**Kick-off: 7 kW AC wall charger with its own lead**

Landlords and small charging operators are asking us for a wall-mounted box that charges one electric car from single-phase mains. The driver holds up a card, plugs in the attached lead and reads the charging state from the front. We plan 20,000 a year.

**Electrical**
- 230 V ±10 %, 50 Hz, 32 A continuous, to IEC 61851-1 mode 3.
- The installer provides an isolator beside the box and a 40 A breaker upstream. Fault current is up to 6 kA, surges up to 4 kV.
- It must cut off at 30 mA AC or 6 mA DC leakage.
- 5 m lead with a Type 2 vehicle connector to IEC 62196-2: well 51.8 mm across, flat 18.9 mm from the axis, 35.5 mm deep.
- Plugging in takes 100 N at most. Allow for 4,000 matings.

**Communication**
- 13.56 MHz cards.
- Network by cable, Wi-Fi or mobile.
- An input for a house current clamp, so that charging can follow solar output.

**Place and handling**
- Outdoors in sun and rain, IP55, −30 to +55 °C.
- The box is at most 200 mm wide, 400 mm high and 125 mm off the wall, and 2.5 kg without its lead.
- Its middle hangs about 1.25 m up. The parked lead stays off the ground.
- It bears 200 N hanging on the box, 150 N down on the grip of the parked connector and a 150 N tug on the lead.
- The connector comes off its parking place with 10 to 40 N.
- Operators print their own front, so no fasteners may show there. The state must be readable from 5 m.
- One electrician fits it within an hour, in damp weather too.
- Ordinary tools must not get it off the wall.

**Cost**
- Works cost of 160 euros, lead included.

Processes and suppliers are open.

---

**What 32 A, rain and a pulling hand ask for**

230 V × 32 A is 7.4 kW, carried for hours. I allow 12 W of loss in the box, which has to leave through closed walls. The worst mechanical case is the parked connector: 150 N acts on the grip 199 mm from the wall, which is 150 × 0.199 = 30 N·m.

**Keeping the weather out while it is fitted**

1. *The box is wired and sealed at the works.* Terminals inside would save a cable, but the electrician would open the gasket in the drizzle. Instead a 0.7 m tail goes to the isolator, and the network and the house clamp plug in from below.

2. *The housing is moulded polycarbonate, PC V0, with 3 mm walls.* About 0.18 m² of wall weighs 0.18 m² × 3 mm × 1.2 g/cm³ = 0.65 kg. Cast aluminium at 2 mm would weigh 0.97 kg and still meet the mass limit. But it screens the card reader and both antennas, needs an earth bond, and costs machining and coating that the moulding doesn't need.

3. *A wide cover sits on a narrower tub.* The tub stands 20 mm inside the cover's outline. Between the case screws' heads and the wall there is 61 mm, so four turns of the 14 mm lead (56 mm) lie there, behind the cover. A full-width tub would need a separate cable hook and gain room that the 116 mm power board doesn't use.

4. *Nine M4 screws enter from behind, outside the gasket.* The cover's bosses stop on the tub's flange, so the squeeze doesn't depend on torque: the 4 mm gasket goes to 3 mm, 25 %. The cover's skirt overlaps the flange and sheds rain.

**Hanging it single-handed**

5. *Two T lugs on the tub drop into open slots in a 1.5 mm steel wall plate.* 200 N on two necks 4 mm wide gives 200 / (2 × 4 × 1.5) = 17 MPa of bearing pressure, low for polycarbonate. Two security screws from below stop the box lifting. The plate's anchors are behind the box.

**Carrying and switching 32 A**

6. *One power board carries both poles.* Cores of 6 mm² run at 32 / 6 = 5.3 A/mm². Each ends in a ring lug on a pressed brass terminal with four legs, 4 × 2.2 × 1.2 = 10.6 mm². Pours 14 mm wide in 70 µm copper on both faces carry the current to two relays. The relays open on leakage; the installer's breaker clears short circuits. Poles are 3 mm apart on the board for the 4 kV surge.

7. *Line and neutral pass through the leakage sensor, and line alone through the current transformer.* Their eyes, 13.5 and 12 mm, let crimped lugs through.

8. *A moulded guard roofs the bare mains parts,* separates line from neutral and keeps their lugs from turning. The loom and the patch lead are tied to its top.

9. *Each cable is sealed and held in two places.* The gland seals on the sheath. A clamp behind it squeezes the 14 mm sheath by 2 mm and takes the pull. The earth core is 100 mm long against 87 to 90 for line and neutral, so it pulls off last.

**A front that shows light but no screws**

10. *A 52 mm smoked window is bonded into a recess.* Behind it an opal diffuser blends nine LEDs in three colours. The reader board lies lower, less than 20 mm behind the skin.

**The connector**

11. *The standard fixes the well; the order of contact sets the depth of each socket.* The earth socket's mouth lies 10 mm under the rim, line and neutral 13, the pilots 20. Earth makes first and the pilots break first. The sockets are turned phosphor bronze, silvered, with four fingers that spring 0.1 mm each on the car's 6 and 3 mm pins.

12. *The crimps sit in a sealed chamber, not in a sealed handle.* O-rings close the sockets' bores and a silicone plug closes the cable end. The two handle shells then need no gasket and are simply drained. Their two ribs bite only 0.6 mm a side into the sheath; alone they could let it slip and load the live and earth crimps. So a third clamp like the box's, screwed to the left shell where the grip is still wide, squeezes the sheath by 2 mm and takes the pull.

**Where the connector waits**

13. *The holster is separate, beside the box.* A cup in the cover would be 70 mm across and 59 mm deep, would take the boards' and wiring's room, and would put the hand's load on the grip into the sealed cover. The nose's flat leaves room under the cup's round outline, and a moulded catch stands in it. That saves a separate spring. ASA stands the sun unpainted.

**Making it at 20,000 a year**

- Injection moulded: cover, tub, window, diffuser, guard, clamps, holster, contact carrier, retainer, handle shells. They need draft, thin ribs and cored bosses. Only the tub and the carrier need slides.
- Compression moulded: gasket, core seal and boot, with flash kept off sealing faces.
- Progressive die: 120,000 terminals, tinned, and the wall plate, powder coated. Bends have an inside radius of one thickness.
- Steel-rule die: the window's foam ring.
- Circuit boards: etched, parts placed and reflowed, then wave soldered.
- Turned: 60,000 power and 40,000 pilot contacts.
- Bought: cables, relays, supply module, sensors, network module, antennas, glands, panel sockets, vent, lugs, inserts, O-rings, screws.

**Order of assembly**

1. Cover: set inserts; bond window and antenna; screw in diffuser, boards and network module; plug in and clip the loom.
2. Power board: solder terminals and sensors, then test.
3. Tub: set inserts; fit vent, antenna, glands, sockets and board.
4. Connector: string boot and seal on the lead, fit the O-rings, push the contacts through the retainer, crimp, screw into the carrier, press the seal home, clamp the lead to the left shell, close the handle.
5. Thread tail and lead through the glands, and the lead's line and neutral through their sensors. Lay the lugs, fit the guard, drive the terminal screws, four of them through it, tighten clamps and glands.
6. Lay in the gasket, plug the cover's wiring in, close the case, test.
7. On site: fix plate and holster, hang the box, secure it, wire the tail.

**Check against the brief**

| Target | Verdict |
|---|---|
| 32 A continuous, −30 to +55 °C | to be tested; I estimate cores at 82 to 87 °C on the hottest day, hence 90 °C cable. That leaves 3 °C on an estimate, so the heating must be worked out in full before release, also with turns of the lead left on the tub |
| Mode 3 control at 230 V ±10 %, 50 Hz; 6 kA, 4 kV, leakage trip | to be tested; 6 kA holds only behind the 40 A breaker |
| 5 m lead | met: 5 m of cable, counting its ends inside the box and the handle |
| Type 2 fit | to be gauged; draft takes the well from 52.2 mm at the mouth to 51.4 at the floor |
| 100 N plugging, 4,000 matings | to be tested |
| Cards, cable, Wi-Fi, mobile, house clamp | all provided; ranges to be tested |
| IP55 | to be tested |
| Sun | not shown for cover, tub, window and handle: their PC must be specified in UV-stabilised grades, and weathered |
| 200 × 400 × 125 mm | met: 180 × 360 × 110 |
| 2.5 kg | met: about 2.0 |
| Lead off the ground | met with the lead wound up: four turns take about 3.4 m, and the other 1.6 m hangs at most 0.8 m below the chin, which is 1.07 m up |
| 200 N on the box | to be tested; lugs at 17 MPa |
| 150 N on the grip | to be tested; estimate 26 MPa in the holster, where ASA yields near 45 at room temperature. It is weaker at +55 °C in the sun; that case must be worked out, and the 4 mm base thickened if it falls short |
| 150 N tug on the lead | to be tested |
| 10 to 40 N to draw | to be tested; estimate 25 N |
| No fasteners on the front | met |
| Readable from 5 m; fitted in an hour | to be tested |
| Ordinary tools | met: two pin-type security screws hold the box on its plate. Ordinary heads elsewhere would let a common driver take off the cover or the holster, so the nine case screws and the M6 wall screws have pin-type heads too; the M6 ones cost the electrician a second bit |
| 160 euros | not costed; parts and labour must be priced before release. Served by the moulded housing, the single power board, pressed terminals and the moulded catch |

**Trade-offs I accept**

- The longest span between case screws is 126 mm, across the top. The gasket's squeeze is least certain there. This stays open until the cover's bowing is calculated; a tenth screw at the top would nearly halve that span.
- A stub driver can reach the case screws behind the cover, so their heads alone must keep strangers out.
- A tug on the lead acts 35 mm off centre, but the security screws are only 8 mm off, so the plate's tab is twisted, by up to 150 × 0.035 = 5.3 N·m. Its stress is an open point, to be worked out before release; if it yields, the tab must be wider and the screws further apart.
- The relays' gap doesn't isolate for service; the isolator does.
- The window is plain PC, not V0.
- The parked connector stands about 260 mm off the wall.
- Under the chin the supply tail crosses the wound lead, so a turn can hang below the cover there and show.

design.py (build123d, millimetres) builds the pieces and their assembly, and ends with product, the parts list, where each made piece names the folder of its shop programs. Its other words: bodies: what moves as one, the first standing still; joins: how the copies of a body hold; joints: a tree, each at 0 in the pose drawn; holds_by: the pair that keeps a setting, or hand, or load; stops: copies that meet at the end of a range; followers: pushed along until they touch; order: each copy with the way it comes from, and how far; show: about six seconds of the product at work; stands: false if it is held, hung or bolted down; mounted: what a wall, door or bench holds; comes_out: pulls right out; limbs: a latch, tab or flap that bends as part of its piece; carries: the load of its use; yearly: how many are made in a year; spec: the ratings, loads, sizes and flows of such a product; tools: tool points with their payload; harnesses: wires and cables with their ends, holds and runs, cut to length. Part 1 of 2:

FILE: design.py
"""7 kW AC wall box with a tethered Type 2 lead. Pieces are drawn with x right, y up and z out of the wall."""
from functools import cache
from math import radians, tan

from build123d import *


# Cover; its rim is z = 0
WIDTH, HEIGHT, STRAIGHT, FULLNESS = 180, 360, 140, 0.75
WALL, DRAFT, FINE_DRAFT, RIB = 3, 1.5, 0.6, 1.6
CROWN = {0: 46, 62: 45, 124: 39.5, 155: 32.5, 186: 20}  # depth of the dome along the height
SKIRT, EDGE_R = 12, 9
WINDOW_D, WINDOW_Y, WINDOW_WALL, CARD_Y = 52, 5, 2.5, -97
SEAT_Z, SEAT_BORE, TAPE = 39.5, 43, 1  # the window's ledge
TAPE_D, TAPE_BORE = WINDOW_D - 0.4, SEAT_BORE + 1
# Seal and case screws
SEAL_INSET, GROOVE_W, GROOVE_H, GASKET_W, GASKET_H, SQUEEZE = 18.3, 4, 5, 3.2, 4, 1
CASE_SCREWS = [(i * x, j * y) for x, y in ((81, 52), (63, 149)) for i in (-1, 1) for j in (-1, 1)] + [(0, -171)]  # the last holds the flat chin on the gasket
INSERT_D, INSERT_L, INSERT_HOLE, INSERT_BOSS, BOSS_D, PILOT_D = 5, 8, 5.05, 9.2, 6.2, 2.5
CLEAR_M3, CLEAR_M4, CLEAR_M6 = 3.2, 4.5, 6.6
# Tub; its bottom wall stands high, so that the cover hides the glands
TUB_INSET, DEPTH, TUB_R, FOOT_Y = 20, 54, 6, -130
FLOOR = WALL - DEPTH
FOOT = Pos(0, FOOT_Y) * Rot(90 + DRAFT, 0, 0)
GLAND_X, CABLE_Z, CABLE_D = 35, -29, 14
GLANDS = [FOOT * Pos(x, CABLE_Z) for x in (-GLAND_X, GLAND_X)]
GLAND_D, GLAND_THREAD, GLAND_L, NUT_H = 25, 12, 32, 6
ENTRY_PLAY, GLAND_WASHER = 0.25, 1.5
DATA, DATA_D, SOLAR, SOLAR_D = FOOT * Pos(0, -23), 20, FOOT * Pos(-17, -8), 8  # sockets for Ethernet and for the house's current clamp
ENTRIES = [*[(place, GLAND_D) for place in GLANDS], (DATA, DATA_D), (SOLAR, SOLAR_D)]  # IEC 62444
FLATS = {GLAND_D: 31, DATA_D: 25, SOLAR_D: 11}
VENT, VENT_D = FOOT * Pos(17, -8), 3
LOCK_X, LOCK_Z = 8, -45
LOCKS = [Pos(x, FOOT_Y, LOCK_Z) * Rot(90, 0, 0) for x in (-LOCK_X, LOCK_X)]
CLAMP_Y, CLAMP_SPAN, CLAMP_GAP, CLAMP_H, PINCH = -101, 26, 2, 9, 2
SHEATH_PAST, GLAND_SEAL = 10, GLAND_L - 7  # the sheath ends past its clamp; the gland's sleeve lies under the cap nut
CLAMPS = [Pos(x, CLAMP_Y, CABLE_Z + CLAMP_GAP) for x in (-GLAND_X, GLAND_X)]
CLAMP_SCREWS = [(x + s * CLAMP_SPAN / 2, CLAMP_Y) for x in (-GLAND_X, GLAND_X) for s in (-1, 1)]
# Wall plate and lugs
SHEET, STANDOFF, PLAY = 1.5, 10, 0.3
WALL_Z = -DEPTH - STANDOFF
LUG_X, LUG_Y, LUG_L, NECK, LUG_W, LUG_T = 30, 100, 14, 4, 14, 2.5
PLATE_W, PLATE_LOW, JOGGLE_Y, TAB_W, TAB_H, CORNER = 90, -123, 90, 28, 26, 3
ANCHORS = [(x, y) for x in (-35, 35) for y in (-112, 79)]
PADS = [(x, -112) for x in (-20, 20)]
# Power board
PCB, POWER_Z, POWER_SIZE, POWER_Y = 1.6, -42, (116, 208, 12), 26
DECK = POWER_Z + PCB
BOARD_SCREWS, GUARD_SCREWS = [(-50, -70), (50, -70), (-48, 120), (48, 120)], [(-37, -25), (27, 81)]
POWER_SCREWS = BOARD_SCREWS + GUARD_SCREWS
PARTITIONS = [(-37, 8), (27, 8)]
POSTS = [*PARTITIONS, (-10.5, -30)]
TERMINALS = {"N_IN": (-46, 8), "L_IN": (-28, 8), "PE_IN": (-18, -30), "PE_OUT": (-3, -30), "L_OUT": (18, 8), "N_OUT": (36, 8)}
TERMINAL_W, TERMINAL_L, TERMINAL_H, BRASS, CLINCH_D = 12, 15, 8, 1.2, 5.4
LEG_W, LEG_L, LEG_HOLE = 2.2, 3.5, 2.7
LEGS = [(i * (TERMINAL_W - LEG_W) / 2, j * (TERMINAL_L - BRASS) / 2) for i in (-1, 1) for j in (-1, 1)]
RING_T, RING_REACH, BARREL_D, BARREL_BORE, BARREL_H, WASHER_T = 1, 14, 5.6, 3.6, 3, 0.5
CT_AT, CT_SIZE, CT_PINS = (19, -32), (23, 10), (-5, 5)
LEAK_AT, LEAK_SIZE, LEAK_PINS = (25, -58), (30, 12), (-9, -3, 3, 9)
EYE_H, CT_EYE, LEAK_EYE, PIN_HOLE = 15, 12, 13.5, 1.1  # both eyes pass a crimped ring lug
PILOT_AT, SOLAR_AT = (48, -34), (-7, -71.5)
HEADERS = {"light": (-16, 82), "reader": (42, 102), "network": (-15, 122)}
RADIO_AT = (14, 104)
RADIO_COAX = Pos(*RADIO_AT) * Pos(7, 7.8, 3.8) * Rot(0, 0, -90)  # U.FL
# Each antenna lies in the same half as its radio: Wi-Fi on the tub's wall, 4G on the cover's tongue
ANTENNA, FEED_Y, COAX_TAPE = (14, 50, 0.4), 10, 22
ANTENNAS = [Pos(WIDTH / 2 - TUB_INSET - WALL, 35, WALL) * Rot(0, DRAFT - 90, 0) * Pos(-12, 0),
            Pos(SEAL_INSET + (RIB - WIDTH) / 2, 35, WALL + GASKET_H - SQUEEZE) * Rot(0, 90 + FINE_DRAFT, 0) * Pos(-9.5, 0)]
# Guard over all bare mains metal; the board's face is z = 0
GUARD_AT, GUARD_SIZE, GUARD_WALL, GUARD_LIFT, GUARD_H = (-5, 28), (107, 94), 2, 2.5, 29
POLES = [at for name, at in TERMINALS.items() if not name.startswith("PE")]
LUG_SLOT, DRIVER_HOLE = 6.8, 9.6
LOWER_NOTCHES = [*[(x, LUG_SLOT + 0.8, 17) for x, _ in POLES], (27, 6, 6), *[(x, 2.6, 20) for x in range(-17, 8, 6)]]  # x, width, height: cores, optocoupler, air
UPPER_NOTCHES = [(-40.5, 28, 23), *[(x, 2.6, 20) for x in range(-20, 17, 6)]]  # supply module, air
# Boards in the cover
FRONT_Z, DIFFUSER_T, EAR_X = 26, 2, 36
LIGHT_SIZE, LIGHT_Y, LIGHT_PLUG = (82, 60, 4), 6, (0, 28)
READER_SIZE, READER_Y, READER_PLUG = (64, 78, 4), 13, (0, 44)
READER_SCREWS = [(x, y) for x in (-27.5, 27.5) for y in (-21.5, 47.5)]
MODEM_Y, MODEM_SIZE, JACK_AT = 95, (60, 50, 3), (13, -14)
MODEM_SCREWS = [(x, y) for x in (-26, 26) for y in (-21, 21)]
FRONT_SCREWS = [(x, CARD_Y + y) for x, y in READER_SCREWS] + [(x, MODEM_Y + y) for x, y in MODEM_SCREWS]
EARS = [(-EAR_X, 0), (EAR_X, 0)]
# Mouths of the network module's sockets
RJ45 = (12, 7, 13.5)
JACK = Pos(*JACK_AT, -7) * Rot(90, 0, 0) * Pos(0, 0, 10.5)
MODEM_PLUG, MODEM_COAX = Pos(MODEM_SIZE[0] / 2, 3, -2.8) * Rot(90, 90, 0), Pos(-26.5, 4, -1.2) * Rot(180, 0, 90)
# What holds the wiring: two forks and a P-clip in the cover, two tie bridges on the guard
LOOM_D, BRANCH_D, PATCH_D, COAX_D = 5, 3.5, 3.8, 1.13
FORKS, FORK_Z = [(62, y) for y in (-10, 20)], 24
CLIP_AT, CLIP_Z, CLIP_REACH, CLIP_W, CLIP_T = (42, 30), 20, 9, 9, 1.2
CLIP_SCREW = (CLIP_AT[0] + CLIP_REACH, CLIP_AT[1])
BRIDGES, BRIDGE_W, TIE_SLOT = {"loom": (20, 64), "patch": (0, -9)}, 4, (5, 2)
# Connector, IEC 62196-2 type 2 female; its rim is z = 0
WELL_D, WELL_FLAT, WELL_DEPTH, TUBE_Z = 51.8, 18.9, 35.5, 8
SHROUD, CHAMBER_WALL = 5.3, 4.2  # the nose, 63 across, fills the inlet's groove of 64.5
# Looking into the well with the flat up, +x is left: CP and N lie left, PP and L1 right
LAG = 3  # line and neutral are seated deeper, so that earth makes first and breaks last
POWER_WAYS = {"L_OUT": (-16, 0, LAG), "PE_OUT": (0, 0, 0), "N_OUT": (16, 0, LAG)}
PILOT_WAYS, SPARE_WAYS = {"CP": (8, 11.2, 0), "PP": (-8, 11.2, 0)}, [(-8, -13.9), (8, -13.9)]
# The pilots' mouths lie deepest, so that they break before the power contacts
POWER_SOCKET = dict(tube=13.8, pin=6, front=10, mouth=5.8, bore=6.2, relief=22, depth=24, body=9, ring=7.5, collar=12, barrel=BARREL_D, core=BARREL_BORE, slit=0.8)
PILOT_SOCKET = dict(tube=9.3, pin=3, front=20, mouth=2.8, bore=3.1, relief=10.5, depth=14, body=4.5, ring=3, collar=7, barrel=3, core=1.2, slit=0.5)
SOCKET_END, LAND, LEAD_IN, COLLAR_T, CRIMP_L = 56, 3, 0.4, 2, 8
O_RING_Z, O_GROOVE, CORD = 36.8, 2, 1.5
CHAMBER_Z, FLANGE_Z, RETAINER_Z, RETAINER_T = WELL_DEPTH + WALL, 41, 46.5, 2.5
CORE_SEAL_Z, CORE_SEAL_T, LEDGE = 88, 8, 1.6
SHEATH_Z = CORE_SEAL_Z - 3  # the lead's sheath ends inside the sealed chamber
CARRIER_L = CORE_SEAL_Z + CORE_SEAL_T
RESISTOR_Z = 10  # the coding resistor's top, over its barrel
RETAINER_SCREWS = [(17.5, 11.5), (-17.5, -11.5)]
RECESS_Z, RECESS = 18, (10, 8, 4)
RECESSES = [Rot(0, 0, a) * Pos(0, r + SHROUD, RECESS_Z) * Rot(-90, 0, 0) for a, r in ((0, WELL_FLAT), (90, WELL_D / 2), (-90, WELL_D / 2))]
# Handle: y, z, droop and diameter of its sections
SHELL, HANDLE_Z = 2.5, 38.3
GRIP = [(0, 36, 0, 76), (0, 66, 2, 74), (-1, 96, 7, 69), (-17, 140, 28, 50), (-44, 178, 42, 42), (-76, 209, 48, 40)]
STATIONS = [Pos(0, y, z) * Rot(droop, 0, 0) for y, z, droop, _ in GRIP]
TAIL = STATIONS[-1] * Pos(0, 0, -2)
HANDLE_SCREWS = [Pos(0, 28.5, 55), Pos(0, 17, 108), Pos(0, -22, 106), TAIL * Pos(0, 12, -20), TAIL * Pos(0, -12, -20)]
HANDLE_SEAT, SPIGOT, BOOT_NECK, BOOT_BORE, BOOT_L = 4, 1.5, 20, 13.2, 40
GRIP_RIBS, RIB_BITE = (-11, -29), 0.6
GRIP_SADDLE = Pos(0, -4.5, 120) * Rot(17.5, 0, 0) * Rot(0, 90, 0) * Rot(0, 0, 90)  # the lead's clamp: x lies across the lead, y along it
GRIP_POSTS = [GRIP_SADDLE * Pos(x, 0) for x in (-CLAMP_SPAN / 2, CLAMP_SPAN / 2)]
DRAIN_D, DRAINS = 3, [place * Rot(90, 0, 0) for place in (Pos(0, 0, 50), TAIL * Pos(0, 0, -33), TAIL * Pos(0, 0, -7))]
# Holster
HOLSTER_AT, HOLSTER_SIZE, HOLSTER_WALL, NOSE_GAP, NOSE_PLAY = (165, 20), (94, 94, 13), 4, 21, 0.2
HOLSTER_SCREWS = [(x, y) for x in (-34, 34) for y in (-34, 34)]
HOLSTER_L, VAULT_W = NOSE_GAP + HANDLE_Z, 32
CATCH_W, CATCH_ROOT, CATCH_T, CATCH_BITE = 7, 16, 3, 2.1
CATCH_Y, CATCH_Z = WELL_FLAT + SHROUD + 0.5, NOSE_GAP + RECESS_Z
MOUNT_H = HEIGHT / 2

UP = (Align.CENTER, Align.CENTER, Align.MIN)
DOWN = (Align.CENTER, Align.CENTER, Align.MAX)


def lean(height, draft=DRAFT):
    return abs(height) * tan(radians(draft))


def outline(inset):
    """The pebble, seen from the front."""
    a, b, s = WIDTH / 2 - inset, (HEIGHT - STRAIGHT) / 2 - inset, STRAIGHT / 2
    with BuildSketch() as sketch:
        with BuildLine():
            Bezier((a, s), (a, s + FULLNESS * b), (FULLNESS * a, s + b), (0, s + b))
            mirror(about=Plane.XZ)
            Line((a, -s), (a, s))
            mirror(about=Plane.YZ)
        make_face()
    return sketch.face()


def nose(inset):
    """The type 2 well's circle and flat."""
    with BuildSketch() as sketch:
        Circle(WELL_D / 2 - inset)
        split(bisect_by=Plane.XZ.offset(inset - WELL_FLAT))
    return sketch.face()


def slab(shape, inset, z0, z1, draft=DRAFT):
    """A shape from z0 to z1, narrowing by its draft."""
    ends = [Pos(0, 0, z0) * shape(inset), Pos(0, 0, z1) * shape(inset + lean(z1 - z0, draft))]
    return Solid.make_loft([end.outer_wire() for end in ends], ruled=True)


def band(width, z0, z1, draft):
    """A ring along the gasket's line."""
    return slab(outline, SEAL_INSET - width / 2, z0, z1, draft) - slab(outline, SEAL_INSET + width / 2, z0, z1, -draft)


def boss(d, bore, tip, root, draft=FINE_DRAFT):
    """A cored post whose wall thickens from its tip to its root."""
    more = lean(root - tip, draft)
    with BuildPart() as post:
        with BuildSketch(Plane.XZ):
            Polygon((bore / 2, tip), (d / 2, tip), (d / 2 + more, root), (bore and bore / 2 - more, root), align=None)
        revolve()
    return post.part


def strip(path, thickness, width):
    """Sheet bent along a path in y and z, with an inside radius of one thickness."""
    with BuildPart() as bent:
        with BuildSketch(Plane.YZ):
            with BuildLine():
                FilletPolyline(*path, radius=1.5 * thickness)
            trace(line_width=thickness)
        extrude(amount=width / 2, both=True)
    return bent.part


@cache
def dome(under):
    """The cover's body, a given depth under its skin."""
    reach, rows = WIDTH / 2 + WALL, sorted({(s * y, z) for y, z in CROWN.items() for s in (-1, 1)})
    with BuildPart() as body:
        for y, z in rows:
            eave = SKIRT - under * (1 + (z - SKIRT) / 115)
            with BuildSketch(Plane.XZ.offset(y)):
                with BuildLine():
                    ThreePointArc((-reach, eave), (0, z - under), (reach, eave))
                    Polyline((-reach, eave), (-reach, -WALL), (reach, -WALL), (reach, eave))
                make_face()
        loft()
        add(slab(outline, under, 0, 60, 2), mode=Mode.INTERSECT)
        fillet([e for e in body.edges() if e.bounding_box().min.Z > WALL], EDGE_R - under)
    return body.part


def fork():
    """A slotted rib; the reader's branch is pressed into it, and lies at z = 0."""
    with BuildPart() as rib:
        with BuildSketch(Plane.XY.offset(-BRANCH_D - 1)):
            Rectangle(BRANCH_D + 3 * RIB, RIB)
        extrude(amount=15, taper=-FINE_DRAFT)
        with BuildSketch(Plane.XZ):
            Circle(BRANCH_D / 2)
            Polygon(*[(s * (BRANCH_D / 2 + x), -z) for s in (-1, 1) for x, z in [(0, 0), (lean(BRANCH_D, FINE_DRAFT), BRANCH_D), (0.8, BRANCH_D + 1)][::-s]], align=None)
        extrude(amount=RIB, both=True, mode=Mode.SUBTRACT)
    return rib.part


def make_front_cover():
    top = CROWN[0]
    with BuildPart() as cover:
        add(band(RIB, WALL + GASKET_H - SQUEEZE, top, -FINE_DRAFT))  # sealing tongue
        rim = outline(0).outer_wire()
        for x, y in CASE_SCREWS:  # bosses stop on the tub's flange; ribs tie them to the skirt
            outward = rim.closest_points((x, y, 0))[0] - Vector(x, y)
            with BuildSketch(Plane((x, y, WALL + 1), outward, (0, 0, 1))):
                with Locations((6, 0)):
                    Rectangle(5, RIB)
            extrude(amount=top, taper=-FINE_DRAFT)
        with Locations(CASE_SCREWS):
            add(boss(INSERT_BOSS, INSERT_HOLE, WALL, top))
        with Locations(FRONT_SCREWS):
            add(boss(BOSS_D, PILOT_D, FRONT_Z, top))
        with Locations(CLIP_SCREW):
            add(boss(BOSS_D, PILOT_D, CLIP_Z, top))
        with Locations([(*at, FORK_Z) for at in FORKS]):
            add(fork())
        with Locations((0, WINDOW_Y)):
            add(boss(WINDOW_D + 2 * WINDOW_WALL, 0, SEAT_Z - WINDOW_WALL, top, DRAFT))
            with Locations(EARS):
                add(boss(BOSS_D, PILOT_D, FRONT_Z + DIFFUSER_T, top))
        add(dome(WALL / 3), mode=Mode.INTERSECT)
        add(dome(0) - dome(WALL))
        with Locations((0, WINDOW_Y)):
            add(boss(WINDOW_D + PLAY, 0, SEAT_Z, top + 1, 1), mode=Mode.SUBTRACT)
            add(boss(SEAT_BORE, 0, SEAT_Z - WINDOW_WALL, top, 1), mode=Mode.SUBTRACT)
    return cover.part


def make_window():
    seat = Pos(0, -WINDOW_Y, -SEAT_Z - TAPE)
    with BuildPart() as window:
        add(boss(WINDOW_D, 0, 0, 8, -1))
        add(seat * dome(0), mode=Mode.INTERSECT)
        add(boss(WINDOW_D - 2 * WALL, 0, 0, 8, -1) & seat * dome(WINDOW_WALL), mode=Mode.SUBTRACT)
    return window.part


def basin(under):
    """The tub's body, a given depth under its skin."""
    with BuildPart() as body:
        add(slab(outline, TUB_INSET + under, WALL, under - DEPTH))
        split(bisect_by=Plane(FOOT).offset(-under), keep=Keep.BOTTOM)
        fillet(body.edges().filter_by_position(Axis.Z, -DEPTH - 1, 0), TUB_R - under)
    return body.part


def make_rear_tub():
    with BuildPart() as tub:
        add(basin(0))
        add(slab(outline, WALL + 0.5, 0, WALL, 1))  # flange, inside the cover's skirt
        add(band(GROOVE_W + 2 * RIB + 0.4, WALL, WALL + GROOVE_H, 1))
        add(band(GROOVE_W, WALL, WALL + GROOVE_H, -1), mode=Mode.SUBTRACT)
        add(basin(WALL), mode=Mode.SUBTRACT)
        with Locations(CASE_SCREWS):
            Hole(CLEAR_M4 / 2)
        with Locations(POWER_SCREWS):
            add(boss(BOSS_D, PILOT_D, POWER_Z, FLOOR))
        with Locations(POSTS):  # these bear the screwdriver's push on the terminals
            add(boss(3, 0, POWER_Z, FLOOR))
        with BuildSketch(Plane.XY.offset(FLOOR)):  # cable saddles
            with Locations((-GLAND_X, CLAMP_Y), (GLAND_X, CLAMP_Y)):
                Rectangle(CLAMP_SPAN - 5, WALL)
        extrude(amount=CABLE_Z - CLAMP_GAP - FLOOR, taper=FINE_DRAFT)
        with Locations([place * Pos(0, 0, PINCH / 2 - CLAMP_GAP) for place in CLAMPS]):
            Cylinder(CABLE_D / 2, 2 * WALL, rotation=(90, 0, 0), mode=Mode.SUBTRACT)
        with Locations(CLAMP_SCREWS):
            add(boss(7.5, 3.1, CABLE_Z + CLAMP_GAP, FLOOR))
        blocks = [(x, FOOT_Y + 7.5) for x in (-LOCK_X, LOCK_X)]
        with BuildSketch(Plane.XY.offset(FLOOR - 1)), Locations(blocks):  # bosses of the security screws
            Rectangle(INSERT_BOSS, 9)
        extrude(amount=LOCK_Z + 5.5 - FLOOR, taper=1)
        with Locations(blocks):  # cored from behind
            add(boss(6, 0, FLOOR + 1.5, -DEPTH, 2), mode=Mode.SUBTRACT)
        with Locations(LOCKS):
            add(boss(INSERT_BOSS - 1, 0, 0, -WALL))
            add(boss(INSERT_HOLE, 0, 0, -INSERT_L - 1.5, -FINE_DRAFT), mode=Mode.SUBTRACT)
        for place, d in (*ENTRIES, (VENT, VENT_D)):
            add(place * boss(d + ENTRY_PLAY, 0, -WALL, 0, DRAFT), mode=Mode.SUBTRACT)
        with Locations(PADS):  # these rest on the wall plate and line up the security screws
            add(boss(7, 3.6, WALL_Z + SHEET, -DEPTH, 1))
        with Locations([(x, LUG_Y + LUG_L / 2, -DEPTH) for x in (-LUG_X, LUG_X)]):  # T lugs
            Box(NECK, LUG_L, SHEET + 2 * PLAY, align=DOWN)
            with Locations((0, 0, -SHEET - 2 * PLAY)):
                Box(LUG_W, LUG_L, LUG_T, align=DOWN)
    return tub.part


def make_gasket():
    with BuildPart() as gasket:
        add(band(GASKET_W, 0, GASKET_H, 0))
    return gasket.part


def make_diffuser():
    height = SEAT_Z - FRONT_Z
    with BuildPart() as diffuser:
        with BuildSketch():
            SlotCenterToCenter(2 * EAR_X, 10)
        extrude(amount=DIFFUSER_T)
        add(boss(SEAT_BORE - 1, 0, 0, height, -DRAFT))
        fillet(diffuser.edges().group_by(Axis.Z)[-1], DIFFUSER_T)
        add(boss(SEAT_BORE - 1 - 2 * DIFFUSER_T, 0, 0, height - DIFFUSER_T, -DRAFT), mode=Mode.SUBTRACT)
        with Locations(EARS):
            Hole(CLEAR_M3 / 2)
    return diffuser.part


def make_cable_clamp():
    with BuildPart() as clamp:
        with BuildSketch():
            SlotCenterToCenter(CLAMP_SPAN, 9)
        extrude(amount=CLAMP_H, taper=1)
        with BuildSketch():  # cored out, which leaves two jaws astride the saddle
            RectangleRounded(CLAMP_SPAN - 8, 4.4, 1)
        extrude(amount=CLAMP_H - 2.5, taper=1, mode=Mode.SUBTRACT)
        with Locations((0, 0, -CLAMP_GAP - PINCH / 2)):
            Cylinder(CABLE_D / 2, 10, rotation=(90, 0, 0), mode=Mode.SUBTRACT)
        with GridLocations(CLAMP_SPAN, 0, 2, 1):
            add(boss(3.8, 0, 0, CLAMP_H, 1), mode=Mode.SUBTRACT)
    return clamp.part


def plate_path():
    """Middle of the wall plate's sheet: tab, back, joggle, hanger."""
    tab = [(FOOT_Y - SHEET / 2, z) for z in (TAB_H, SHEET / 2)]
    hanger = STANDOFF - PLAY - SHEET / 2
    return [*tab, (JOGGLE_Y, SHEET / 2), (JOGGLE_Y, hanger), (LUG_Y + LUG_L, hanger)]


def make_wall_plate():
    top = LUG_Y + LUG_L
    with BuildPart() as plate:
        with BuildSketch() as plan:
            with Locations((0, (top + PLATE_LOW) / 2)):
                Rectangle(PLATE_W, top - PLATE_LOW)
            with Locations((-LUG_X, top), (LUG_X, top)):
                Rectangle(NECK + 2 * PLAY, 2 * LUG_L, mode=Mode.SUBTRACT)
            rows = plan.vertices().group_by(Axis.Y)
            chamfer(rows[0] + rows[-1], CORNER)
            Rectangle(TAB_W, HEIGHT)
        extrude(amount=2 * TAB_H)
        add(strip(plate_path(), SHEET, PLATE_W), mode=Mode.INTERSECT)
        chamfer([e for e in plate.edges() if e.center().Z > TAB_H - 1 and e.length < 2 * SHEET], CORNER)
        with Locations(ANCHORS):
            Hole(CLEAR_M6 / 2)
        with Locations([Pos(0, 0, -WALL_Z) * place for place in LOCKS]):
            Hole(CLEAR_M4 / 2, 2 * SHEET)
    return plate.part


def terminal_path():
    y, z = (TERMINAL_L - BRASS) / 2, TERMINAL_H - BRASS / 2
    return [(-y, -LEG_L), (-y, z), (y, z), (y, -LEG_L)]


def make_terminal():  # takes an M4 clinch nut and a DIN 46234 ring lug
    with BuildPart() as terminal:
        add(strip(terminal_path(), BRASS, TERMINAL_W))
        Box(TERMINAL_W - 2 * LEG_W, TERMINAL_L, LEG_L, align=DOWN, mode=Mode.SUBTRACT)
        Hole(CLINCH_D / 2)
    return terminal.part


def hood(inset):
    """The guard, seen from the front."""
    with BuildSketch() as sketch, Locations(GUARD_AT):
        RectangleRounded(*(side - 2 * inset for side in GUARD_SIZE), 3.5 - inset)
    return sketch.face()


def tie_slots():
    """The room under the guard's tie bridges, open through its roof."""
    with BuildPart() as slots:
        with BuildSketch(Plane.XY.offset(GUARD_H + TIE_SLOT[1])), Locations(*BRIDGES.values()):
            Rectangle(BRIDGE_W + 1, TIE_SLOT[0])
        extrude(amount=-TIE_SLOT[1] - GUARD_WALL, taper=-5)
    return slots.part


def make_mains_guard():
    roof, (low, high) = GUARD_H - GUARD_WALL, (GUARD_AT[1] + s * (GUARD_SIZE[1] - GUARD_WALL) / 2 for s in (-1, 1))
    with BuildPart() as guard:
        add(slab(hood, 0, GUARD_LIFT, GUARD_H, 1))
        add(slab(hood, GUARD_WALL, GUARD_LIFT, roof, 1), mode=Mode.SUBTRACT)
        for y, notches in ((low, LOWER_NOTCHES), (high, UPPER_NOTCHES)):
            for x, width, height in notches:
                with BuildSketch(Pos(x, y, GUARD_LIFT)):
                    Rectangle(width, 2 * GUARD_WALL)
                extrude(amount=height - GUARD_LIFT, taper=1, mode=Mode.SUBTRACT)
        with BuildSketch(Plane.XY.offset(TERMINAL_H)):  # cheeks beside each barrel keep the lugs from turning
            with Locations([(x + s * (LUG_SLOT + RIB) / 2, y - RING_REACH) for x, y in POLES for s in (-1, 1)]):
                Rectangle(RIB, 12)
        extrude(amount=roof - TERMINAL_H, taper=-FINE_DRAFT)
        with BuildSketch(), Locations(PARTITIONS):  # between line and neutral
            Rectangle(RIB, TERMINAL_L + 6)
        extrude(amount=roof, taper=-FINE_DRAFT)
        for (x, y), wall in zip(GUARD_SCREWS, (low, high)):  # ears
            with BuildSketch(Plane((x, y, GUARD_LIFT), (0, wall - y, 0), (0, 0, 1))):
                Circle(4)
                Rectangle(abs(wall - y), 8, align=(Align.MIN, Align.CENTER))
            extrude(amount=GUARD_WALL)
        with Locations(GUARD_SCREWS):
            add(boss(BOSS_D, 0, 0, GUARD_LIFT))
            Hole(CLEAR_M3 / 2)
        with Locations(POLES):  # the terminal screws are driven through these
            add(boss(DRIVER_HOLE, 0, roof, GUARD_H), mode=Mode.SUBTRACT)
        with BuildSketch(Plane.XY.offset(GUARD_H)), Locations(*BRIDGES.values()):  # tie bridges
            Rectangle(BRIDGE_W, TIE_SLOT[0] + 2 * GUARD_WALL)
        extrude(amount=TIE_SLOT[1] + RIB, taper=1)
        add(tie_slots(), mode=Mode.SUBTRACT)
    return guard.part


def card(size, y, screws):
    """A bare circuit board."""
    with BuildPart() as board:
        with BuildSketch():
            with Locations((0, y)):
                RectangleRounded(*size)
            with Locations(screws):
                Circle(CLEAR_M3 / 2, mode=Mode.SUBTRACT)
        extrude(amount=PCB)
    return board.part


def make_power_board():
    with BuildPart() as board:
        add(card(POWER_SIZE, POWER_Y, POWER_SCREWS))
        with Locations(*TERMINALS.values()), Locations(LEGS):
            Hole(LEG_HOLE / 2)
        with Locations([(x + pin, y) for (x, y), pins in ((CT_AT, CT_PINS), (LEAK_AT, LEAK_PINS)) for pin in pins]):
            Hole(PIN_HOLE / 2)
    return board.part


def make_light_board():
    return card(LIGHT_SIZE, LIGHT_Y, EARS)


def make_reader_board():
    return card(READER_SIZE, READER_Y, READER_SCREWS)


def make_contact_carrier():  # IEC 62196-2 type 2 female
    waist = -SHROUD - lean(FLANGE_Z, FINE_DRAFT)
    with BuildPart() as carrier:
        add(slab(nose, waist, FLANGE_Z, 0, FINE_DRAFT))
        chamfer(carrier.edges().group_by(Axis.Z)[0], 1.2)
        add(slab(nose, -SHROUD - WALL, FLANGE_Z, FLANGE_Z + WALL, FINE_DRAFT))
        add(slab(nose, -CHAMBER_WALL, FLANGE_Z + WALL, CARRIER_L, FINE_DRAFT))
        add(slab(nose, -lean(WELL_DEPTH / 2, FINE_DRAFT), 0, WELL_DEPTH, FINE_DRAFT), mode=Mode.SUBTRACT)
        add(slab(nose, 0, CHAMBER_Z, CORE_SEAL_Z, -FINE_DRAFT), mode=Mode.SUBTRACT)
        add(slab(nose, -LEDGE, CORE_SEAL_Z, CARRIER_L, -FINE_DRAFT), mode=Mode.SUBTRACT)
        for ways, size in ((POWER_WAYS, POWER_SOCKET), (PILOT_WAYS, PILOT_SOCKET)):
            bore = size["body"] + 0.4
            with Locations([at[:2] for at in ways.values()]):
                add(boss(size["tube"] - 0.3, size["pin"] + 0.9, TUBE_Z, WELL_DEPTH))
            with Locations(*ways.values()):  # the collar's seat, the bore, and a lead-in for the O-ring
                add(boss(size["collar"] + 2, 0, CHAMBER_Z, CHAMBER_Z - LAG))
                add(boss(bore, 0, size["front"] - PLAY, CHAMBER_Z), mode=Mode.SUBTRACT)
                add(boss(bore, 0, CHAMBER_Z - 2, CHAMBER_Z, 19), mode=Mode.SUBTRACT)
        with Locations(SPARE_WAYS):  # L2 and L3 stay blind
            add(boss(POWER_SOCKET["tube"] - 0.3, POWER_SOCKET["pin"] + 1, TUBE_Z, WELL_DEPTH))
        with Locations(RETAINER_SCREWS):
            add(boss(BOSS_D, PILOT_D, RETAINER_Z, CHAMBER_Z))
        with Locations(RECESSES):  # for the car's locking pin
            Box(*RECESS[:2], 2 * RECESS[2], mode=Mode.SUBTRACT)
    return carrier.part


def socket(front, mouth, bore, relief, depth, body, ring, collar, barrel, core, slit, **_):
    """A crimp contact with four fingers, which touch the car's pin only at their mouth, and a groove for its O-ring."""
    seat, length, groove = CHAMBER_Z - front, SOCKET_END - front, O_RING_Z - O_GROOVE / 2 - front
    point = lambda d: d / 2 * tan(radians(20))
    inside = [(0, depth + point(mouth)), (mouth, depth), (mouth, relief), (bore, relief - 1), (bore, LAND + 1), (mouth, LAND), (mouth, LEAD_IN), (mouth + 2 * LEAD_IN, 0)]
    outside = [(body, 0), (body, groove), (ring, groove), (ring, groove + O_GROOVE), (body, groove + O_GROOVE), (body, seat),
               (collar, seat), (collar, seat + COLLAR_T), (barrel, seat + COLLAR_T), (barrel, length)]
    crimp = [(core, length), (core, length - CRIMP_L), (0, length - CRIMP_L - point(core))]
    with BuildPart() as contact:
        with BuildSketch(Plane.XZ):
            Polygon(*[(d / 2, z) for d, z in inside + outside + crimp], align=None)
        revolve()
        Box(slit, collar, depth - 1, align=UP, mode=Mode.SUBTRACT)
        Box(collar, slit, depth - 1, align=UP, mode=Mode.SUBTRACT)
    return contact.part


def make_power_contact():
    return socket(**POWER_SOCKET)


def make_pilot_contact():
    return socket(**PILOT_SOCKET)


def make_retainer():
    with BuildPart() as retainer:
        add(slab(nose, PLAY, 0, RETAINER_T))
        for ways, size in ((POWER_WAYS, POWER_SOCKET), (PILOT_WAYS, PILOT_SOCKET)):
            for x, y, lag in ways.values():  # sleeves bear on the contacts' collars
                tip = CHAMBER_Z + lag + COLLAR_T - RETAINER_Z
                with Locations((x, y)):
                    add(boss(size["collar"] - 1, 0, tip, 0, 1))
                    add(boss(size["barrel"] + PLAY, 0, RETAINER_T, tip, 1), mode=Mode.SUBTRACT)
        with Locations(RETAINER_SCREWS):
            Hole(CLEAR_M3 / 2)
    return retainer.part


def make_core_seal():  # larger than its seat, with a lead-in; the hole is tight on the lead's sheath
    with BuildPart() as seal:
        for z, draft in ((CORE_SEAL_T, 0), (0, 20)):
            add(slab(nose, -LEDGE - SQUEEZE, CORE_SEAL_T / 2, z, draft))
        Hole(CABLE_D / 2 - SQUEEZE)
    return seal.part


@cache
def grip(under):
    """The handle's body, a given depth under its skin."""
    return Solid.make_loft([place * Rot(0, 0, 180) * Wire.make_circle(row[3] / 2 - under) for place, row in zip(STATIONS, GRIP)])


def handle_shell(screwed):
    """The half on +x, with seats for the screws' heads or with bosses for their threads. It is drained, and holds only sheathed cable."""
    across = [place * Rot(0, 90, 0) for place in HANDLE_SCREWS]
    walls = [(Pos(0, 0, HANDLE_Z - 0.1), 2 * SHELL), (TAIL, 2 * SHELL)]  # both ends
    walls += [(Pos(0, 0, z + PLAY + RIB / 2), RIB) for z in (FLANGE_Z + WALL, CORE_SEAL_Z, CARRIER_L)]  # behind the carrier's flange, round its end, behind the core seal
    walls += [(TAIL * Pos(0, 0, z), RIB) for z in GRIP_RIBS]  # these pinch the sheath
    with BuildPart() as room:
        add(grip(SHELL))
        for place, thickness in walls:
            with BuildSketch(place * Rot(0, 90, 0)):
                Rectangle(thickness, 80)
            extrude(amount=40, taper=-FINE_DRAFT, mode=Mode.SUBTRACT)
        with Locations(across):
            add(boss(9.6, 0, 0, 35) if screwed else boss(BOSS_D, PILOT_D, 0, 35), mode=Mode.SUBTRACT)
        if not screwed:  # saddle and posts of the lead's clamp
            with BuildSketch(GRIP_SADDLE * Pos(0, 0, CLAMP_GAP)):
                Rectangle(CLAMP_SPAN - 5, WALL)
            extrude(amount=40, taper=-FINE_DRAFT, mode=Mode.SUBTRACT)
            with Locations(GRIP_POSTS):
                add(boss(7.5, 3.1, 0, 35), mode=Mode.SUBTRACT)
    with BuildPart() as shell:
        add(grip(0))
        split(bisect_by=Plane.YZ)
        split(bisect_by=Plane(Pos(0, 0, HANDLE_Z) * Rot(0, -FINE_DRAFT, 0)))
        split(bisect_by=Plane(TAIL * Rot(0, FINE_DRAFT, 0)), keep=Keep.BOTTOM)
        add(room.part, mode=Mode.SUBTRACT)
        add(slab(nose, -SHROUD - 2 * PLAY, FLANGE_Z + 1, 0, 0), mode=Mode.SUBTRACT)
        add(slab(nose, -CHAMBER_WALL - 0.2, FLANGE_Z + 1, CARRIER_L - 1, FINE_DRAFT), mode=Mode.SUBTRACT)
        Cylinder(CABLE_D / 2 + 1, CARRIER_L + WALL, align=UP, mode=Mode.SUBTRACT)
        with Locations(DRAINS):
            Cylinder(DRAIN_D / 2, 40, align=UP, mode=Mode.SUBTRACT)
        with Locations(TAIL):
            Cylinder(BOOT_NECK / 2, 3 * SHELL, mode=Mode.SUBTRACT)
            Cylinder(CABLE_D / 2 - RIB_BITE, 32, align=DOWN, mode=Mode.SUBTRACT)
        with Locations(across):
            if screwed:
                add(boss(BOSS_D, 0, HANDLE_SEAT, 35), mode=Mode.SUBTRACT)
                Cylinder(BOSS_D / 2, SPIGOT, align=UP, mode=Mode.SUBTRACT)
                Hole(CLEAR_M3 / 2)
            else:
                add(boss(BOSS_D - 0.2, CLEAR_M3, -SPIGOT, 0))
        if not screwed:  # the posts reach past the parting plane, as far as the clamp
            with Locations(GRIP_POSTS):
                add(boss(7.5, 3.1, -CLAMP_GAP, 0))
            with Locations(GRIP_SADDLE * Pos(0, 0, -PINCH / 2)):
                Cylinder(CABLE_D / 2, 2 * WALL, rotation=(90, 0, 0), mode=Mode.SUBTRACT)
    return shell.part


def make_right_handle_shell():
    return handle_shell(True)


def make_left_handle_shell():
    return mirror(handle_shell(False), Plane.YZ)


def make_boot():
    bore, neck, rim, lip = BOOT_BORE / 2, BOOT_NECK / 2, BOOT_NECK / 2 + 3, -SHELL - 0.1
    with BuildPart() as boot:
        with BuildSketch(Plane.XZ):
            Polygon((bore, lip - 3), (rim, lip - 3), (rim, lip), (neck, lip), (neck, 0), (rim, 0), (bore + 2, BOOT_L), (bore, BOOT_L), align=None)
            with Locations([(rim - z / 10, z) for z in range(8, BOOT_L - 6, 6)]):
                Circle(1.4, mode=Mode.SUBTRACT)
        revolve()
    return boot.part


def make_holster():  # a closed cup for the type 2 nose
    room = SHROUD + NOSE_PLAY - lean(NOSE_GAP - HOLSTER_WALL, FINE_DRAFT)  # the cup tapers as the nose does
    bore, tip = WELL_D + 2 * room, WELL_FLAT + SHROUD - CATCH_BITE
    with BuildPart() as catch:  # sprung, with a ramp each way; the tooth has 1.5 of room behind it and to each side
        with BuildSketch(Plane.YZ):
            Polygon((CATCH_Y + PLAY, HOLSTER_WALL), (CATCH_Y + PLAY + CATCH_T, HOLSTER_WALL), (CATCH_Y + 1.8, CATCH_Z + 4), (CATCH_Y, CATCH_Z + 4),
                    (tip, CATCH_Z + 0.2), (tip, CATCH_Z - 0.5), (CATCH_Y, CATCH_Z - 2.7), align=None)
        extrude(amount=CATCH_ROOT, both=True)
        with BuildSketch(Plane.XZ):
            Polygon((-CATCH_ROOT / 2, 0), (CATCH_ROOT / 2, 0), (CATCH_W / 2, CATCH_Z - 3), (CATCH_W / 2 - PLAY, HOLSTER_L),
                    (PLAY - CATCH_W / 2, HOLSTER_L), (-CATCH_W / 2, CATCH_Z - 3), align=None)
        extrude(amount=-bore, mode=Mode.INTERSECT)
    with BuildPart() as vault:  # roofs the catch; the nose's flat bears on the lands beside it
        with BuildSketch(Pos(0, bore / 2)):
            Rectangle(VAULT_W, bore / 2)
        extrude(amount=HOLSTER_L, taper=-FINE_DRAFT)
        add(boss(bore, 0, HOLSTER_WALL, HOLSTER_L), mode=Mode.INTERSECT)
    with BuildPart() as holster:
        with BuildSketch():
            RectangleRounded(*HOLSTER_SIZE)
        extrude(amount=HOLSTER_WALL, taper=DRAFT)
        add(boss(bore + 2 * HOLSTER_WALL, 0, HOLSTER_WALL, HOLSTER_L, -FINE_DRAFT))
        fillet(holster.edges().filter_by_position(Axis.Z, HOLSTER_WALL - 0.1, HOLSTER_WALL + 0.1), 2.5)
        add(slab(nose, -room, HOLSTER_WALL, HOLSTER_L, -FINE_DRAFT), mode=Mode.SUBTRACT)
        add(vault.part, mode=Mode.SUBTRACT)
        fillet(holster.edges().group_by(Axis.Z)[-1], 0.6)
        add(catch.part)
        with BuildSketch():
            with Locations(HOLSTER_SCREWS):
                Circle(CLEAR_M6 / 2 + 0.1)
            with Locations((0, -bore / 2 - 3)):  # drain, under the cup's wall
                Rectangle(DRAIN_D + 1, 16)
        extrude(amount=HOLSTER_WALL, taper=1, mode=Mode.SUBTRACT)
        with Locations((0, CATCH_Y + PLAY - 3)):  # opening under the catch
            Box(CATCH_ROOT, 6, HOLSTER_WALL, align=UP, mode=Mode.SUBTRACT)
    return holster.part


def ring(outside, bore, height):
    with BuildPart() as washer:
        Cylinder(outside / 2, height, align=UP)
        Hole(bore / 2)
    return washer.part


def make_window_tape():
    return ring(TAPE_D, TAPE_BORE, TAPE)


# Bought parts
def make_screw(d, length, head, height, pin=False):  # with a cross recess, or with six lobes round a pin
    with BuildPart() as screw:
        Cylinder(head / 2, height, align=UP)
        fillet(screw.edges().sort_by(Axis.Z)[-1], height / 2)
        Cylinder(d / 2, length, align=DOWN)
        chamfer(screw.edges().sort_by(Axis.Z)[0], d / 8)
        lobes, width = (3, d / 3) if pin else (2, d / 5)
        with Locations((0, 0, height)), PolarLocations(0, lobes, angular_range=180):
            Box(head / 2, width, height, mode=Mode.SUBTRACT)
        if pin:
            Cylinder(d / 6, height, align=UP)
    return screw.part


def make_insert():  # heat set; without the knurl that melts into the boss
    with BuildPart() as insert:
        Cylinder(INSERT_D / 2, INSERT_L, align=DOWN)
        Hole(2)
    return insert.part


def make_clinch_nut():
    with BuildPart() as nut:
        Cylinder(7.9 / 2, 2, align=UP)
        Cylinder(CLINCH_D / 2, 0.9, align=DOWN)
        Hole(2)
    return nut.part


def make_o_ring(size):
    return Torus((size["ring"] + CORD) / 2, CORD / 2)


def make_entry_washer(d):
    return ring(FLATS[d], d, GLAND_WASHER)


def make_locknut(d):
    with BuildPart() as nut:
        with BuildSketch():
            RegularPolygon(FLATS[d] / 2, 6, major_radius=False)
            Circle(d / 2, mode=Mode.SUBTRACT)
        extrude(amount=NUT_H)
    return nut.part


def make_gland():
    with BuildPart() as gland:
        Cylinder(14, GLAND_L, align=UP)
        fillet(gland.edges().sort_by(Axis.Z)[-1], 5)
        Cylinder(GLAND_D / 2, GLAND_THREAD, align=DOWN)
        with Locations([(0, 0, k * NUT_H) for k in (0, 2, 3)]):
            add(make_locknut(GLAND_D))
        Hole(CABLE_D / 2)
    return gland.part


def make_panel_socket(d):  # with its cap screwed on
    with BuildPart() as body:
        Cylinder(FLATS[d] / 2 - 0.5, 8 + d / 2, align=UP)
        fillet(body.edges().sort_by(Axis.Z)[-1], 1)
        Cylinder(FLATS[d] / 2, 3, align=UP)
        Cylinder(d / 2, GLAND_THREAD, align=DOWN)
        if d == DATA_D:  # inner jack, IEC 60603-7
            with Locations((0, 0, -GLAND_THREAD)):
                Box(*RJ45, align=UP, mode=Mode.SUBTRACT)
    return body.part


def make_loom_clip():
    with BuildPart() as clip:
        with BuildSketch(Plane.XZ):
            Rectangle(CLIP_REACH + CLIP_W / 2, 2 * CLIP_T, align=(Align.MIN, Align.MAX))
            with Locations((0, -CLIP_T - LOOM_D / 2)):
                Circle(CLIP_T + LOOM_D / 2)
                Circle(LOOM_D / 2, mode=Mode.SUBTRACT)
        extrude(amount=CLIP_W / 2, both=True)
        with Locations((CLIP_REACH, 0)):
            Hole(CLEAR_M3 / 2)
    return clip.part


def make_ring_lug():
    with BuildPart() as lug:
        with BuildSketch():
            Circle(4)
            Rectangle(4, RING_REACH - 4, align=(Align.CENTER, Align.MAX))
            Circle(2.15, mode=Mode.SUBTRACT)
        extrude(amount=RING_T)
        add(Pos(0, 6 - RING_REACH, BARREL_H) * Rot(90, 0, 0) * ring(BARREL_D, BARREL_BORE, 6))
    return lug.part


def make_sensor(size, eye, pins):
    with BuildPart() as sensor:
        with BuildSketch(Plane.XZ):
            Rectangle(size[0], EYE_H, align=(Align.CENTER, Align.MIN))
            with Locations((0, EYE_H)):
                Circle(size[0] / 2)
                Circle(eye / 2, mode=Mode.SUBTRACT)
        extrude(amount=size[1] / 2, both=True)
        with Locations([(x, 0) for x in pins]):
            Cylinder(0.45, LEG_L, align=DOWN)
    return sensor.part


def make_network_module():
    with BuildPart() as module:
        add(card(MODEM_SIZE, 0, MODEM_SCREWS))
        with Locations((-10, 2)):
            Box(28, 30, 3, align=DOWN)
        with Locations(JACK_AT):
            Box(16, 21, 13.5, align=DOWN)
        with Locations(JACK):  # IEC 60603-7
            Box(*RJ45, align=DOWN, mode=Mode.SUBTRACT)
        with Locations(MODEM_PLUG):  # JST PH, 5 ways
            Box(13, 5.6, 7.6, align=DOWN)
            Box(12, 4.6, 5, align=DOWN, mode=Mode.SUBTRACT)
        with Locations(MODEM_COAX):  # U.FL
            Cylinder(1, -MODEM_COAX.position.Z, align=DOWN)
    return module.part


def make_coding_resistor():  # one lead, doubled back, fills the proximity barrel; a flying lead goes from its top to the earth barrel
    with BuildPart() as resistor, Locations((0, 0, RESISTOR_Z)):
        Cylinder(1.5, RESISTOR_Z - 1, align=DOWN)
        Cylinder(PILOT_SOCKET["core"] / 2, RESISTOR_Z + CRIMP_L - 2, align=DOWN)
    return resistor.part

box = Pos(0, 0, MOUNT_H) * Rot(90, 0, 0)
holster = box * Pos(*HOLSTER_AT, WALL_Z)
plug = holster * Pos(0, 0, NOSE_GAP)
deck, modem, coding = box * Pos(0, 0, DECK), box * Pos(0, MODEM_Y, FRONT_Z - PCB), plug * Pos(PILOT_WAYS["PP"]) * Pos(0, 0, SOCKET_END)

if __name__ == "__main__":
    flip = Rot(180, 0, 0)
    case_screw, terminal_screw, anchor = make_screw(4, 10, 8, 3.1, pin=True), make_screw(4, 8, 8, 3.1), make_screw(6, 25, 12, 4.6, pin=True)
    board_screw, handle_screw = (make_screw(2.9, length, 5.5, 2.4) for length in (9.5, 13))
    clamp_screw, insert = make_screw(3.5, 19, 6.6, 2.9), make_insert()
    terminal, ring_lug, power_contact, pilot_contact = make_terminal(), make_ring_lug(), make_power_contact(), make_pilot_contact()
    tops = [box * Pos(*at, DECK + TERMINAL_H) for at in TERMINALS.values()]
    sealed, inside = Pos(0, 0, 0.8 * GLAND_WASHER), Pos(0, 0, -WALL) * flip
    assembly = Compound(children=[
        box * make_front_cover(),  # Front cover-1
        box * make_rear_tub(),  # Rear tub-1
        box * Pos(0, 0, WALL) * make_gasket(),  # Gasket-1
        box * Pos(0, WINDOW_Y, SEAT_Z) * make_window_tape(),  # Window tape-1
        box * Pos(0, WINDOW_Y, SEAT_Z + TAPE) * make_window(),  # Window-1
        box * Pos(0, WINDOW_Y, FRONT_Z) * make_diffuser(),  # Diffuser-1
        box * Pos(0, WINDOW_Y, FRONT_Z - PCB) * make_light_board(),  # Light board-1
        box * Pos(0, CARD_Y, FRONT_Z - PCB) * make_reader_board(),  # Reader board-1
        modem * make_network_module(),  # Network module-1
        *[box * Pos(*at, FRONT_Z - PCB) * flip * board_screw for at in FRONT_SCREWS + [(x, WINDOW_Y) for x, _ in EARS]],  # Front screw
        box * Pos(*CLIP_AT, CLIP_Z) * make_loom_clip(),  # Loom clip-1
        box * Pos(*CLIP_SCREW, CLIP_Z - 2 * CLIP_T) * flip * board_screw,  # Front screw
        *[box * Pos(*at, WALL) * flip * insert for at in CASE_SCREWS],  # Insert
        *[box * place * insert for place in LOCKS],  # Insert
        *[box * Pos(*at) * flip * case_screw for at in CASE_SCREWS],  # Case screw
        box * Pos(0, 0, POWER_Z) * make_power_board(),  # Power board-1
        *[box * Pos(*at, DECK) * board_screw for at in BOARD_SCREWS],  # Board screw
        deck * make_mains_guard(),  # Mains guard-1
        *[box * Pos(*at, DECK + GUARD_LIFT + GUARD_WALL) * handle_screw for at in GUARD_SCREWS],  # Guard screw
        *[box * Pos(*at, DECK) * terminal for at in TERMINALS.values()],  # Terminal
        *[top * Pos(0, 0, -BRASS) * flip * make_clinch_nut() for top in tops],  # Clinch nut
        *[top * ring_lug for top in tops],  # Ring lug
        *[top * Pos(0, 0, RING_T) * ring(9, 4.3, WASHER_T) for top in tops],  # Spring washer
        *[top * Pos(0, 0, RING_T + WASHER_T) * terminal_screw for top in tops],  # Terminal screw
        box * Pos(*CT_AT, DECK) * make_sensor(CT_SIZE, CT_EYE, CT_PINS),  # Current transformer-1
        box * Pos(*LEAK_AT, DECK) * make_sensor(LEAK_SIZE, LEAK_EYE, LEAK_PINS),  # Leakage sensor-1
        *[box * place * Box(*ANTENNA, align=UP) for place in ANTENNAS],  # Antenna
        *[box * place * make_entry_washer(GLAND_D) for place in GLANDS],  # Gland washer
        *[box * place * sealed * make_gland() for place in GLANDS],  # Gland
        *[box * place * inside * make_locknut(GLAND_D) for place in GLANDS],  # Locknut
        box * DATA * make_entry_washer(DATA_D),  # Data washer-1
        box * DATA * sealed * make_panel_socket(DATA_D),  # Data socket-1
        box * DATA * inside * make_locknut(DATA_D),  # Data nut-1
        box * SOLAR * make_entry_washer(SOLAR_D),  # Solar washer-1
        box * SOLAR * sealed * make_panel_socket(SOLAR_D),  # Solar socket-1
        box * SOLAR * inside * make_locknut(SOLAR_D),  # Solar nut-1
        box * VENT * inside * Cylinder(5, 0.3, align=UP),  # Vent membrane-1
        *[box * place * make_cable_clamp() for place in CLAMPS],  # Cable clamp
        *[box * Pos(*at, CABLE_Z + CLAMP_GAP + CLAMP_H) * clamp_screw for at in CLAMP_SCREWS],  # Clamp screw
        box * Pos(0, 0, WALL_Z) * make_wall_plate(),  # Wall plate-1
        *[box * place * Pos(0, 0, SHEET) * case_screw for place in LOCKS],  # Security screw
        *[box * Pos(*at, WALL_Z + SHEET) * anchor for at in ANCHORS],  # Wall screw
        holster * make_holster(),  # Holster-1
        *[holster * Pos(*at, HOLSTER_WALL) * anchor for at in HOLSTER_SCREWS],  # Wall screw
        plug * make_contact_carrier(),  # Contact carrier-1
        *[plug * Pos(at) * Pos(0, 0, POWER_SOCKET["front"]) * power_contact for at in POWER_WAYS.values()],  # Power contact
        *[plug * Pos(at) * Pos(0, 0, PILOT_SOCKET["front"]) * pilot_contact for at in PILOT_WAYS.values()],  # Pilot contact
        *[plug * Pos(at) * Pos(0, 0, O_RING_Z) * make_o_ring(POWER_SOCKET) for at in POWER_WAYS.values()],  # Power O-ring
        *[plug * Pos(at) * Pos(0, 0, O_RING_Z) * make_o_ring(PILOT_SOCKET) for at in PILOT_WAYS.values()],  # Pilot O-ring
        plug * Pos(0, 0, RETAINER_Z) * make_retainer(),  # Retainer-1
        *[plug * Pos(*at, RETAINER_Z + RETAINER_T) * board_screw for at in RETAINER_SCREWS],  # Retainer screw
        coding * make_coding_resistor(),  # Coding resistor-1
        plug * Pos(0, 0, CORE_SEAL_Z) * make_core_seal(),  # Core seal-1
        plug * make_left_handle_shell(),  # Left handle shell-1
        plug * make_right_handle_shell(),  # Right handle shell-1
        plug * GRIP_SADDLE * Pos(0, 0, CLAMP_GAP) * make_cable_clamp(),  # Cable clamp
        *[plug * place * Pos(0, 0, CLAMP_GAP + CLAMP_H) * clamp_screw for place in GRIP_POSTS],  # Clamp screw
        *[plug * place * Pos(HANDLE_SEAT, 0) * Rot(0, 90, 0) * handle_screw for place in HANDLE_SCREWS],  # Handle screw
        plug * TAIL * make_boot(),  # Boot-1
    ])


def point(place, *at):
    return list((place * Pos(*at)).position)


def way(place, along=(0, 0, 1)):
    return list((place * Pos(*along)).position - place.position)


def copies(name, last, first=1):
    return [f"{name}-{k}" for k in range(first, last + 1)]


def thread(d, pitch, end):
    return {"threads": [{"male": end < 0, "d": d, "pitch": pitch, "from": [0, 0, 0], "to": [0, 0, end]}]}


def put(names, side, travel):
    return {"put": [names] if isinstance(names, str) else names, "from": side, "travel": travel}


OUT, IN, UPWARD = (0, 0, 1), (0, 0, -1), (0, 1, 0)
FRONT, BACK, BELOW, INSIDE = way(box), way(box, IN), way(box * FOOT), way(box * FOOT, IN)
AMPS = 32


def end(on, by, place, out=OUT, **more):
    return {"on": on, "by": by, "at": list(place.position), "out": way(place, out), "row": way(place, (1, 0, 0)), **more}


def hold(place, along=UPWARD, **how):
    return {"at": list(place.position), "along": way(place, along), **how}


def led(*points, place=box):
    return [point(place, *at) for at in points]


def lug(net):
    k = list(TERMINALS).index(net) + 1
    barrel = deck * Pos(*TERMINALS[net], TERMINAL_H) * Pos(0, -RING_REACH, BARREL_H)
    return end(f"Terminal-{k}", "ring M4", barrel, (0, -1, 0), drawn=f"Ring lug-{k}", after=f"Ring lug-{k}")


def entry(k):
    """The gland seals on the sheath, and the clamp behind it takes the pull: both holds, the sheath's end, and the run between them."""
    gland, clamp = box * GLANDS[k - 1] * Pos(0, 0, GLAND_SEAL), box * CLAMPS[k - 1]
    holds = {"gland": hold(gland, OUT, by=f"Gland-{k}"), "clamp": hold(clamp, by=f"Cable clamp-{k}")}
    return holds, hold(clamp * Pos(0, SHEATH_PAST), by="strip"), ["gland", (clamp.position - gland.position).length, "clamp", SHEATH_PAST, "sheath"]


def tie(bridge, d, **more):
    return hold(deck * Pos(*BRIDGES[bridge], GUARD_H + TIE_SLOT[1] + RIB + d / 2), tie="Mains guard-1", **more)


def supply_tail():  # its three cores run unbroken from the isolator to the lugs
    cores = {"1": ("L_IN", "6 mm2 brown", AMPS), "2": ("N_IN", "6 mm2 blue", AMPS), "3": ("PE_IN", "6 mm2 green-yellow", 0)}
    holds, sheath, inward = entry(1)
    drop = 120  # of the 0.7 m that go to the isolator
    return {"name": "Supply tail", "after": "Ring lug-1", "holds": holds,
            "ends": {"mains": {"by": "open", "at": point(box * GLANDS[0], 0, 0, drop), "out": INSIDE}, "sheath": sheath, **{net: lug(net) for net, *_ in cores.values()}},
            "runs": [["mains", drop - GLAND_SEAL, *inward], ["sheath", 87, *led((-28, -50, -24)), "L_IN"], ["sheath", 87, *led((-45, -50, -25)), "N_IN"],
                     ["sheath", 100, *led((-42, -76, -17), (-34, -68, 2), (-15, -60, -14)), "PE_IN"]],  # earth lies in a bow, and is the last to pull off
            "cables": [{"kind": "3x6 mains cable H07BQ-F, EPR 90 C, 0.7 m outside", "d": CABLE_D, "from": "mains", "to": "sheath", "amps": AMPS}],
            "wires": [[net, f"sheath.{pin}", f"{net}.1", f"{core} EPR", amps] for pin, (net, core, amps) in cores.items()]}
